**Background**

A maker of truck axles needs a wheel bearing for the front hubs of a medium truck, both for new axles and as a spare. The product is the cone of a single-row tapered roller bearing: the inner assembly that slides onto the steering spindle. The cup is an existing part, already pressed into the hub, and is supplied separately. A second, opposed bearing takes thrust the other way.

**Goals**

- Carry 18 kN radial with 6 kN thrust in a corner, at up to 900 rpm, for a rated life of at least 250 million revolutions.
- Survive kerb strikes: static rating with the cup, to ISO 76, of at least 130 kN.
- Arrive and be handled as one unit. Nothing may come off when the cone is lifted out of its cup.
- Yearly volume: 100,000.

**Constraints**

- Spindle seat 55 mm, sliding fit. The shoulder has a root radius of up to 6 mm.
- Width between shoulder and nut washer: 29 mm. The washer is 62 mm outside.
- The cup is 95 mm outside and 23.5 mm wide. Its raceway has a half-angle of 12.5 degrees, opens toward the shoulder, and measures 84.3 mm across at 19 mm from the shoulder.
- Around the washer, parts may stand up to 4 mm beyond the cone's front face. Nothing may pass the back face, because the hub seal sits behind it.
- Grease lubrication, -40 to 120 °C. The hub seals the bearing.
- ISO 492, normal class: the width over a master cup may vary by no more than 0.1 mm.

The maker is a mid-sized bearing and precision parts shop. It has machining, sheet-metal work, plastics moulding, heat treatment, forging, grinding and sintering in house or close by, and ordinary suppliers of bar, wire, strip, castings and coatings.

The designer's answer:

**What the cup and spindle leave me**

The cup fixes more than its own surface. For the rollers to roll without sliding, both raceways and every roller must share one apex on the bearing axis. A 12.5 degree cone that is 84.3 mm across at 19 mm from the shoulder comes to a point about 180 mm in front of my front face. Everything that rolls is drawn from there.

Between that cone and a 55 mm bore I have to divide the space between roller and ring. I choose a roller of 10.8 mm at the large end, with its axis leaning 11 degrees. The roller's half-taper is then 1.5 degrees and the inner raceway stands at 9.5 degrees. The ring is thinnest under the groove at the small end of the raceway, about 2.8 mm. A 12 mm roller under the same cup would take another 1.1 mm there and leave 1.7 mm, which is too little for a hardened ring that has to stay round.

Length comes next. A 22 mm roller leaves a large rib 5.2 mm thick at its outside and a small rib of 2.1 mm. A 24 mm roller would use up nearly all of the small rib. An 18 mm roller gives only 120 kN static, below the 130 kN asked.

For the count I settle on 19. Sixteen would give 124 kN. Twenty-one would leave the cage bars under 1.8 mm at their narrowest, thinner than the 1.9 mm sheet they are punched from.

The static rating to ISO 76, with a mean roller diameter of 10.23 mm, a working length of 20.4 mm and a mean pitch circle of 75 mm, is 44 × (1 - 0.133) × 19 × 20.4 × 10.23 × cos 12.5° = 148 kN. The most loaded roller then carries 5 × 148 / (19 × cos 12.5°) = 39.9 kN. On the raceway that is 190 × √(39,900 / 20.4 × (1/5.11 + 1/32.9)), about 4000 MPa.

The dynamic rating to ISO 281 is 1.1 × 87.3 × (20.4 × cos 12.5°)^(7/9) × 19^(3/4) × 10.23^(29/27) = 109 kN. The corner load is equivalent to 0.4 × 18 + 1.8 × 6 = 18 kN, so the life is (109/18)^(10/3), about 400 million revolutions.

**The rib that takes the squeeze**

The taper pushes each loaded roller toward its large end with sin 3° of its load: at most about 250 N in a corner and 2.1 kN at the static rating. This seats the roller without a spring, but the large rib must take the push in sliding contact. At 900 rpm the cage turns at 0.57 of hub speed and the roller end slides on the rib at about 0.7 m/s.

A flat roller end on a flat rib would carry on its edge. I make the end part of a sphere of 170 mm radius, 0.82 of the distance to the apex. The rib face is tangent to it on a circle 7.4 mm across the roller end, and the surfaces open on either side of the contact to draw grease in. A 6 mm recess in the roller's end leaves only a band to grind. The rib face reaches 0.7 mm inside the contact and about 1 mm outside it.

**Keeping 19 rollers on the ring**

Rollers packed without a cage would carry more, but neighbours would rub with their surfaces moving in opposite directions, and they would drop off once the cup was gone. A moulded polyamide cage could snap over the ring and would suit the volume, but 120 °C is about the long-term limit of that plastic. I choose a pressed cage in soft drawing steel, DC01, 1.9 mm thick.

Its wall lies 1.7 mm outside the roller axes, and the windows are 1.1 mm narrower than the rollers, so no roller can leave outward. Slopes of 21 degrees on the bars' inner edges bear on the rollers with 0.15 mm of clearance, which is 0.15 / sin 21° = 0.4 mm of outward play.

Inward, the ring holds the rollers. The small rib, 65 mm across, stands 1.7 mm above the raceway. At nominal sizes a roller's small end cannot climb it while the cage is closed, even if the cage is pushed fully aside and the play doubles to 0.8 mm. At the limits one roller's play can reach 0.75 mm, which doubles to 1.5 mm. A 1.4 mm rib would fall 0.1 mm short of that, while this one still stands 1.63 mm at its own lower limit. In service a seated roller clears this rib by 0.3 mm, so it does not rub.

The same rib has to get in. Forcing it through a closed cage would stretch the small end by about 1.3 mm on a 37 mm radius, or 3.5 percent, far beyond what steel springs back from. So the cage is made standing open by 4 degrees about its rim and closed afterwards. That opens it 1.84 mm at the rollers' small ends and 1.72 mm where their flanks begin. With the 0.42 mm of play that makes 2.14 mm, which passes the rib's 1.79 mm at its upper limit. Bars at their tight limit leave only about 0.15 mm of play, and the sum of 1.87 mm then passes by a bare 0.08 mm. The tolerance of the opening angle must therefore be worked out before release, and may call for more than 4 degrees. Two degrees would open it 0.92 mm, and even with the 0.42 mm of play the rib would stick by almost 0.4 mm. Closing shrinks the small end by about 5 percent, so the pass and the place of the bars afterwards need a trial.

**Making them in these numbers**

Ring and rollers are bearing steel 100Cr6, hardened through to about 60 HRC. A carburized ring would take shock better but needs long furnace time, and the sections here are small enough to harden through.

The ring is forged, turned from both ends, hardened, ground on faces, bore, raceway and large rib, and honed. Grinding wheels need somewhere to run out, so a round-bottomed groove lies at the root of each rib. Both are cut while the steel is soft. The relief for the spindle radius stays as hardened. It is a 9 mm arc taking 6.2 mm off the corner each way, and it clears a 6 mm radius by about 0.8 mm at the middle.

The rollers, 1.9 million a year, are cold headed from wire, tumbled, hardened, then ground on the flank and large end and honed. Heading forms the recess and the taper leaves the die freely. The flank is crowned over the last 4.5 mm at each end, dropping 0.03 mm at the corner to unload the edges.

The cage is blanked, drawn, pierced and tumbled, its bar slopes are pressed while it is empty, and it is phosphated. Nothing is bought in finished.

**Order of assembly**

Rollers are sorted so that one cone's set lies within 0.0025 mm. The open cage stands on its small end, the rollers go into the windows from inside, and the ring is lowered small rib first until its large rib meets them. A conical die then closes the cage's small end.

**Check against the brief**

- Life at 18 kN and 6 kN: met by calculation, about 400 million revolutions against 250.
- Static rating: met, 148 kN against 130.
- Spindle and width: met. Bore 55 +0/-0.015 mm, width 29 +0/-0.15 mm, and the 6 mm radius is cleared along its whole arc.
- Cup: met, 12.5 degrees from the shared apex. The cage wall lies about 1.2 mm inside the cup's raceway at the small end, and 0.8 mm when the cage is pushed aside. With the play at its 0.75 mm limit, 1.2 - 0.75 = 0.45 mm is left.
- Room: met. The cage stands 2.5 mm beyond the front face, 2.7 mm with its float, against 4. Its 66 mm opening clears the 62 mm washer, and its rim stops 1.5 mm short of the back face.
- Width over a master cup: met on paper. Raceway, rollers and rib limits add 0.029 + 0.046 + 0.005 = 0.08 mm against 0.1.
- One unit: met by calculation, and still to be tested. At the limits one roller's play can reach 0.75 mm, and twice that with the cage pushed aside is 1.5 mm, against a small rib of at least 1.63 mm. Before any cone is released, a trial must show that the ring passes the open cage and that the closed cage keeps its play within those limits.
- 900 rpm and -40 to 120 °C: to be tested, mainly for heat at the large rib.
- 100,000 a year: to be tested. The ring and roller processes suit it, but the cage is the weak spot. It needs 1.9 million windows a year, each square to a sloping wall, and an indexing window press is the first tool I would add.

design.py (build123d, millimetres) builds the pieces and their assembly, and ends with product, the parts list, where each made piece names the folder of its shop programs. Its other words: bodies: what moves as one, the first standing still; joints: a tree, each at 0 in the pose drawn; couples: gears, screws, belts and cables; order: each copy with the way it comes from, and how far; show: about six seconds of the product at work; stands: false if it is held, hung or bolted down; mounted: what a wall, door or bench holds; set: formed after fitting; planet: wheels on a carrier; part_of: the larger machine; yearly: how many are made in a year; spec: the ratings, loads, sizes and flows of such a product; aside: pushed off its place meanwhile; tolerances: datums, sizes and fits that matter, by piece.

FILE: design.py
"""Cone of a tapered roller wheel bearing: inner ring, rollers and pressed steel cage."""
from math import asin, atan, cos, degrees, radians, sin, sqrt, tan

from build123d import *


# Inner ring; all heights are measured from its front face
BORE = 55  # standard spindle seat, +0 / -0.015
WIDTH = 29
BACK_RELIEF, BACK_ARC = 6.2, 9  # clears the spindle's standard 6 mm shoulder radius
FRONT_FILLET = 1.5
RIB_D = 74.6
EDGE, SMALL_EDGE = 0.3, 0.2  # chamfers on the large and the small rib
SMALL_RIB_D = 65  # keeps the rollers on the ring, also at the limits of the cage's play
SMALL_RIB_GAP = 0.3  # to a seated roller
GROOVE_W, GROOVE_ROOT, GROOVE_ANGLE = 1.1, 0.5, 40  # a round-bottomed vee in each rib's root clears the wheel and holds grease

# Rollers
ROLLERS = 19  # evenly spaced
FIRST_ROLLER = -92.5  # degrees round the ring
PITCH_D, PITCH_Z = 79.2, 23.4  # circle through the centres of the large ends
LEAN = 11  # roller axis to bearing axis; suits the standard cup's half-angle of 12.5
ROLLER_D, ROLLER_L, ROLLER_CORNER = 10.8, 22, 0.8
CROWN_L, CROWN_RADIUS = 4.5, 200  # the flank drops 0.03 toward each corner, which unloads the edges
END_RADIUS = 170  # sphere of the large end
CONTACT_D = 7.4  # circle on the large end that slides on the rib
RECESS_D, RECESS_DEPTH = 6, 0.5
DIMPLE_D, DIMPLE_DEPTH = 2.2, 0.2

# Cage
SHEET = 1.9  # 14 gauge
WALL_OFFSET = 1.7  # the wall lies this far outside the roller axes
RIM_Z, RIM_EDGE = 27.5, 0.5
CAGE_PROUD = 2.5  # the flange stands beyond the ring's front face
BEND_RADIUS = 2
FLANGE_BORE = 66
WINDOW_W, WINDOW_CORNER = 9.7, 0.4  # narrower than a roller, which so cannot fall out
END_PLAY, BAR_PLAY = 0.2, 0.15  # roller to window, each side
BAR_SLOPE = 21  # coined faces on which the rollers bear
SPREAD = 4  # degrees that the wall stands open about its rim until the small rib has passed the rollers
WINDOW_L = ROLLER_L + 2 * END_PLAY

# Rollers and raceway share one apex on the bearing axis, so the flanks roll without sliding
APEX = PITCH_D / 2 / sin(radians(LEAN))
APEX_Z = PITCH_Z - APEX * cos(radians(LEAN))
TAPER = degrees(atan(ROLLER_D / 2 / APEX))
RACE_ANGLE = LEAN - TAPER
RIB_ANGLE = LEAN - degrees(asin(CONTACT_D / 2 / END_RADIUS))  # tangent to the rollers' end spheres
SMALL_END_D = ROLLER_D * (APEX - ROLLER_L) / APEX
SPIN = sin(radians(RACE_ANGLE)) / sin(radians(TAPER))  # turns of a roller for one turn of the cage, in the same sense
POCKET = Pos(PITCH_D / 2, 0, PITCH_Z) * Rot(0, LEAN, 0)  # a roller's large end: z along it, x outward


def on_cone(angle, along, out=0):
    """(r, z) of a point that lies along a ray from the apex, and out from it."""
    a = radians(angle)
    return along * sin(a) + out * cos(a), APEX_Z + along * cos(a) - out * sin(a)


def on_face(point, angle, r):
    """(r, z) on the rib face through point that stands square to a ray of that angle."""
    return r, point[1] - (r - point[0]) * tan(radians(angle))


def on_wall(depth, z, spread=0):
    """(r, z) in the cage's wall, depth from its inside; a spread opens the small end and leaves the rim at size."""
    rim = PITCH_D / 2 + (WALL_OFFSET + depth) / cos(radians(LEAN)) + (RIM_Z - PITCH_Z) * tan(radians(LEAN))
    return rim - (RIM_Z - z) * tan(radians(LEAN - spread)), z


def sag(d):
    """Drop of a roller's end sphere at diameter d."""
    return END_RADIUS - sqrt(END_RADIUS**2 - d**2 / 4)


def flank(z):
    """(r, z) on a roller's crowned flank, z from its small end."""
    crowned = max(CROWN_L - z, z + CROWN_L - ROLLER_L, 0)
    return (SMALL_END_D + (ROLLER_D - SMALL_END_D) * z / ROLLER_L) / 2 - crowned**2 / (2 * CROWN_RADIUS), z


def corners(sketch, *points):
    """The vertices of a sketch that lie at these points."""
    return [sketch.vertices().sort_by_distance((x, y, 0))[0] for x, y in points]


# The ring's outside, from the small rib to the large rib
FOOT = APEX - ROLLER_L - SMALL_RIB_GAP
SMALL_RIB_TOP = on_face(on_cone(LEAN, FOOT), LEAN, SMALL_RIB_D / 2)
SMALL_GROOVE = on_cone(RACE_ANGLE, FOOT, -GROOVE_W / tan(radians(GROOVE_ANGLE)))
RACE_START = on_cone(RACE_ANGLE, FOOT + GROOVE_W)
RACE_END = on_cone(RACE_ANGLE, APEX - ROLLER_CORNER)
RIB_CONTACT = on_cone(LEAN, APEX - sag(CONTACT_D), -CONTACT_D / 2)
RIB_FOOT = on_face(RIB_CONTACT, RIB_ANGLE, RACE_END[0] + GROOVE_W)
UNDERCUT = on_face(RIB_FOOT, 90 - GROOVE_ANGLE, RACE_END[0])
RIB_TOP = on_face(RIB_CONTACT, RIB_ANGLE, RIB_D / 2)


def make_inner_ring():
    front_in, front_out, back_out = (BORE / 2, 0), (SMALL_RIB_D / 2, 0), (RIB_D / 2, WIDTH)
    back_in, bore_top = (BORE / 2 + BACK_RELIEF, WIDTH), (BORE / 2, WIDTH - BACK_RELIEF)
    with BuildPart() as ring:
        with BuildSketch(Plane.XZ) as section:
            with BuildLine():
                Polyline(bore_top, front_in, front_out, SMALL_RIB_TOP, SMALL_GROOVE, RACE_START,
                         RACE_END, UNDERCUT, RIB_FOOT, RIB_TOP, back_out, back_in)
                RadiusArc(bore_top, back_in, BACK_ARC)
            make_face()
            fillet(corners(section, front_in), FRONT_FILLET)
            fillet(corners(section, SMALL_GROOVE, UNDERCUT), GROOVE_ROOT)
            chamfer(corners(section, RIB_TOP, back_out), EDGE)
            chamfer(corners(section, front_out, SMALL_RIB_TOP), SMALL_EDGE)
        revolve(axis=Axis.Z)
    return ring.part


# The headed recess in a roller's large end, from its mouth to the axis; only the band round it is ground
RECESS_Z = ROLLER_L - RECESS_DEPTH
RECESS = [(RECESS_D / 2, ROLLER_L - sag(RECESS_D)), ((RECESS_D - RECESS_DEPTH) / 2, RECESS_Z), (DIMPLE_D / 2, RECESS_Z),
          ((DIMPLE_D - DIMPLE_DEPTH) / 2, RECESS_Z - DIMPLE_DEPTH), (0, RECESS_Z - DIMPLE_DEPTH)]


def make_roller():
    small_edge, low, high, large_edge = map(flank, (0, CROWN_L, ROLLER_L - CROWN_L, ROLLER_L - sag(ROLLER_D)))
    with BuildPart() as roller:
        with BuildSketch(Plane.XZ) as section:
            with BuildLine():
                Polyline(small_edge, (0, 0), *RECESS[::-1])
                RadiusArc(RECESS[0], large_edge, END_RADIUS)
                RadiusArc(large_edge, high, CROWN_RADIUS)
                Line(high, low)
                RadiusArc(low, small_edge, CROWN_RADIUS)
            make_face()
            fillet(corners(section, small_edge, large_edge), ROLLER_CORNER)
        revolve(axis=Axis.Z)
    return roller.part


def lip(spread):
    """Radius of the flange's bore."""
    return FLANGE_BORE / 2 + on_wall(0, 0, spread)[0] - on_wall(0, 0)[0]


def basket(spread=0):
    """The cage's drawn cone with its inward flange, without windows."""
    under, floor = -CAGE_PROUD, SHEET - CAGE_PROUD
    heel_out, rim_out = on_wall(SHEET, under, spread), on_wall(SHEET, RIM_Z)
    heel_in, rim_in = on_wall(0, floor, spread), on_wall(0, RIM_Z)
    with BuildPart() as cone:
        with BuildSketch(Plane.XZ) as section:
            Polygon((lip(spread), under), heel_out, rim_out, rim_in, heel_in, (lip(spread), floor), align=None)
            fillet(corners(section, heel_in), BEND_RADIUS)
            fillet(corners(section, heel_out), BEND_RADIUS + SHEET)
            fillet(corners(section, rim_out), RIM_EDGE)
        revolve(axis=Axis.Z)
    return cone.part


def make_cage():
    with BuildPart() as window:  # z runs from the roller's large end to its small end
        with BuildSketch(Plane.YZ) as opening:
            with Locations((0, ROLLER_L / 2)):
                Trapezoid(WINDOW_W, WINDOW_L, 90 - TAPER)
            fillet(opening.vertices(), WINDOW_CORNER)
        extrude(amount=ROLLER_D / 2)
        with BuildSketch(Plane.XY.offset(-END_PLAY)):  # the slopes of the two bars
            Trapezoid((ROLLER_D + 2 * BAR_PLAY) / cos(radians(BAR_SLOPE)), ROLLER_D / 2, 90 - BAR_SLOPE,
                      rotation=-90, align=(Align.CENTER, Align.MIN))
        extrude(amount=WINDOW_L, taper=TAPER)
    cone = basket()
    with BuildPart() as cage:
        add(cone)
        with PolarLocations(0, ROLLERS):
            add(POCKET * Rot(180, 0, 0) * window.part, mode=Mode.SUBTRACT)
    return cage.part


RING_PLACE = Pos(0, 0, CAGE_PROUD)
CAGE_PLACE = RING_PLACE * Rot(0, 0, FIRST_ROLLER)
ROLLER_PLACES = [CAGE_PLACE * Rot(0, 0, 360 / ROLLERS * i) * POCKET * Pos(0, 0, -ROLLER_L) for i in range(ROLLERS)]

if __name__ == "__main__":
    roller = make_roller()
    assembly = Compound(children=[
        RING_PLACE * make_inner_ring(),  # Inner ring-1
        CAGE_PLACE * make_cage(),  # Cage-1
        *[place * roller for place in ROLLER_PLACES],  # Roller
    ])

# Static rating with the cup, to ISO 76: 148 kN, at which the most loaded roller presses the raceway with 4000 MPa
CUP_ANGLE = radians(LEAN + TAPER)
MEAN_D, MEAN_PITCH = (ROLLER_D + SMALL_END_D) / 2, PITCH_D - ROLLER_L * sin(radians(LEAN))
RATING = round(44 * (1 - MEAN_D * cos(CUP_ANGLE) / MEAN_PITCH) * ROLLERS * (ROLLER_L - 2 * ROLLER_CORNER) * MEAN_D * cos(CUP_ANGLE), -3)
ROLLER_LOAD = round(5 * RATING / ROLLERS / cos(CUP_ANGLE))
LIFT = SMALL_RIB_D / 2 - RACE_START[0]  # of a roller's small end, over the small rib
BAR_MIDDLE = (POCKET * Rot(0, 0, 90 - BAR_SLOPE) * Pos(MEAN_D / 2 + BAR_PLAY, 0, -ROLLER_L / 2)).position
rollers = {i + 1: Plane(place) for i, place in enumerate(ROLLER_PLACES)}

product = {
    "name": "Tapered roller bearing cone",
    "yearly": 100000,
    "part_of": "truck front wheel hub",
    "stands": False,
    "mounted": ["Inner ring-1"],
    "pieces": {
        "Inner ring": {"folder": "inner_ring", "material": "bearing steel 100Cr6", "finish": "steel"},
        "Roller": {"folder": "roller", "material": "bearing steel 100Cr6", "finish": "steel"},
        "Cage": {"folder": "cage", "material": "steel DC01", "finish": "dark grey phosphated steel", "set": True},
    },
    "bodies": {"ring": ["Inner ring-1"], "cage": ["Cage-1"], **{f"roller {n}": [f"Roller-{n}"] for n in rollers}},
    # No pins: the cage floats on the rollers with 0.4 of play, and they lie loose between raceway, ribs and bars
    "joints": [
        {"name": "orbit", "type": "hinge", "on": "ring", "moves": "cage", "at": [0, 0, CAGE_PROUD + WIDTH / 2], "axis": [0, 0, 1]},
        *[{"name": f"roll {n}", "type": "hinge", "on": "cage", "moves": f"roller {n}",
           "at": list(p.origin + p.z_dir * ROLLER_L / 2), "axis": list(p.z_dir)} for n, p in rollers.items()],
    ],
    # The cup drives all rollers alike; they roll on the raceway and push the cage round
    "couples": [{"follows": "orbit" if n == 1 else f"roll {n}", "drive": "roll 1", "ratio": 1 / SPIN if n == 1 else 1,
                 "between": [f"Roller-{n}", "Inner ring-1"], "friction": True, "planet": True} for n in rollers],
    # Rollers go into the spread cage from inside, the ring follows, and only then is the cage closed behind the small rib.
    "order": [
        {"put": ["Cage-1"]},
        *[{"put": [f"Roller-{n}"], "path": [list(p.x_dir * -ROLLER_D), [0, 0, WIDTH]]} for n, p in rollers.items()],
        {"put": ["Inner ring-1"], "from": [0, 0, 1], "travel": WIDTH + 5,
         "aside": {f"Roller-{n}": list(Vector(p.x_dir.X, p.x_dir.Y).normalized() * LIFT) for n, p in rollers.items()}},
    ],
    # The rollers roll round the raceway and carry the cage along
    "show": [{"move": {"roll 1": 240 * SPIN}, "seconds": 6, "steady": True}],
    "spec": {"size": [89, 89, WIDTH + CAGE_PROUD], "grams": 560, "use": "vehicle", "celsius": [-40, 120], "rpm": 900,
             "loads": [{"on": "Inner ring-1", "newtons": RATING, "way": [0, 1, 0]},  # it comes in through cup and rollers
                       {"on": "Inner ring-1", "newtons": 6000, "way": [0, 0, 1]},  # service thrust in a corner
                       {"on": "Roller-1", "newtons": ROLLER_LOAD, "way": list(-rollers[1].x_dir)},  # the most loaded roller at the rating
                       {"on": "Roller-1", "newtons": round(ROLLER_LOAD * sin(radians(2 * TAPER))), "way": list(rollers[1].z_dir)}]},  # and its thrust on the rib
    # Normal class of ISO 492: raceway, rib and roller together keep the width over a master cup within 0.08.
    # These are gauged against masters; taper is the error in diameter from end to end, lot the spread within one cone
    "tolerances": {
        "Inner ring": {"general": "ISO 2768-fH", "datums": [[RIB_D / 2 - 2, 0, WIDTH], [BORE / 2, 0, WIDTH / 2]],
                       "features": [{"at": [BORE / 2, 0, WIDTH / 2], "size": [-0.015, 0], "ra": 0.4}],
                       "gauged": {"width": {"size": [-0.15, 0], "ra": 0.8},
                                  "raceway": {"size": [0, 0.013], "taper": 0.004, "roundness": 0.003, "run_out": 0.01, "ra": 0.16},
                                  "large rib": {"place": 0.01, "degrees": 0.1, "run_out": 0.005, "ra": 0.16}}},
        "Roller": {"general": "ISO 2768-fH", "features": [{"at": [MEAN_D / 2, 0, ROLLER_L / 2], "size": [0, 0.01], "ra": 0.125}],
                   "gauged": {"flank": {"lot": 0.0025, "taper": 0.002, "roundness": 0.0012},
                              "large end": {"radius": [-10, 10], "run_out": 0.004, "ra": 0.16}}},
        "Cage": {"general": "ISO 2768-mK", "features": [{"at": [FLANGE_BORE / 2, 0, SHEET / 2 - CAGE_PROUD], "size": [-0.1, 0.1]},
                                                        {"at": list(BAR_MIDDLE), "place": 0.09}]},
    },
}
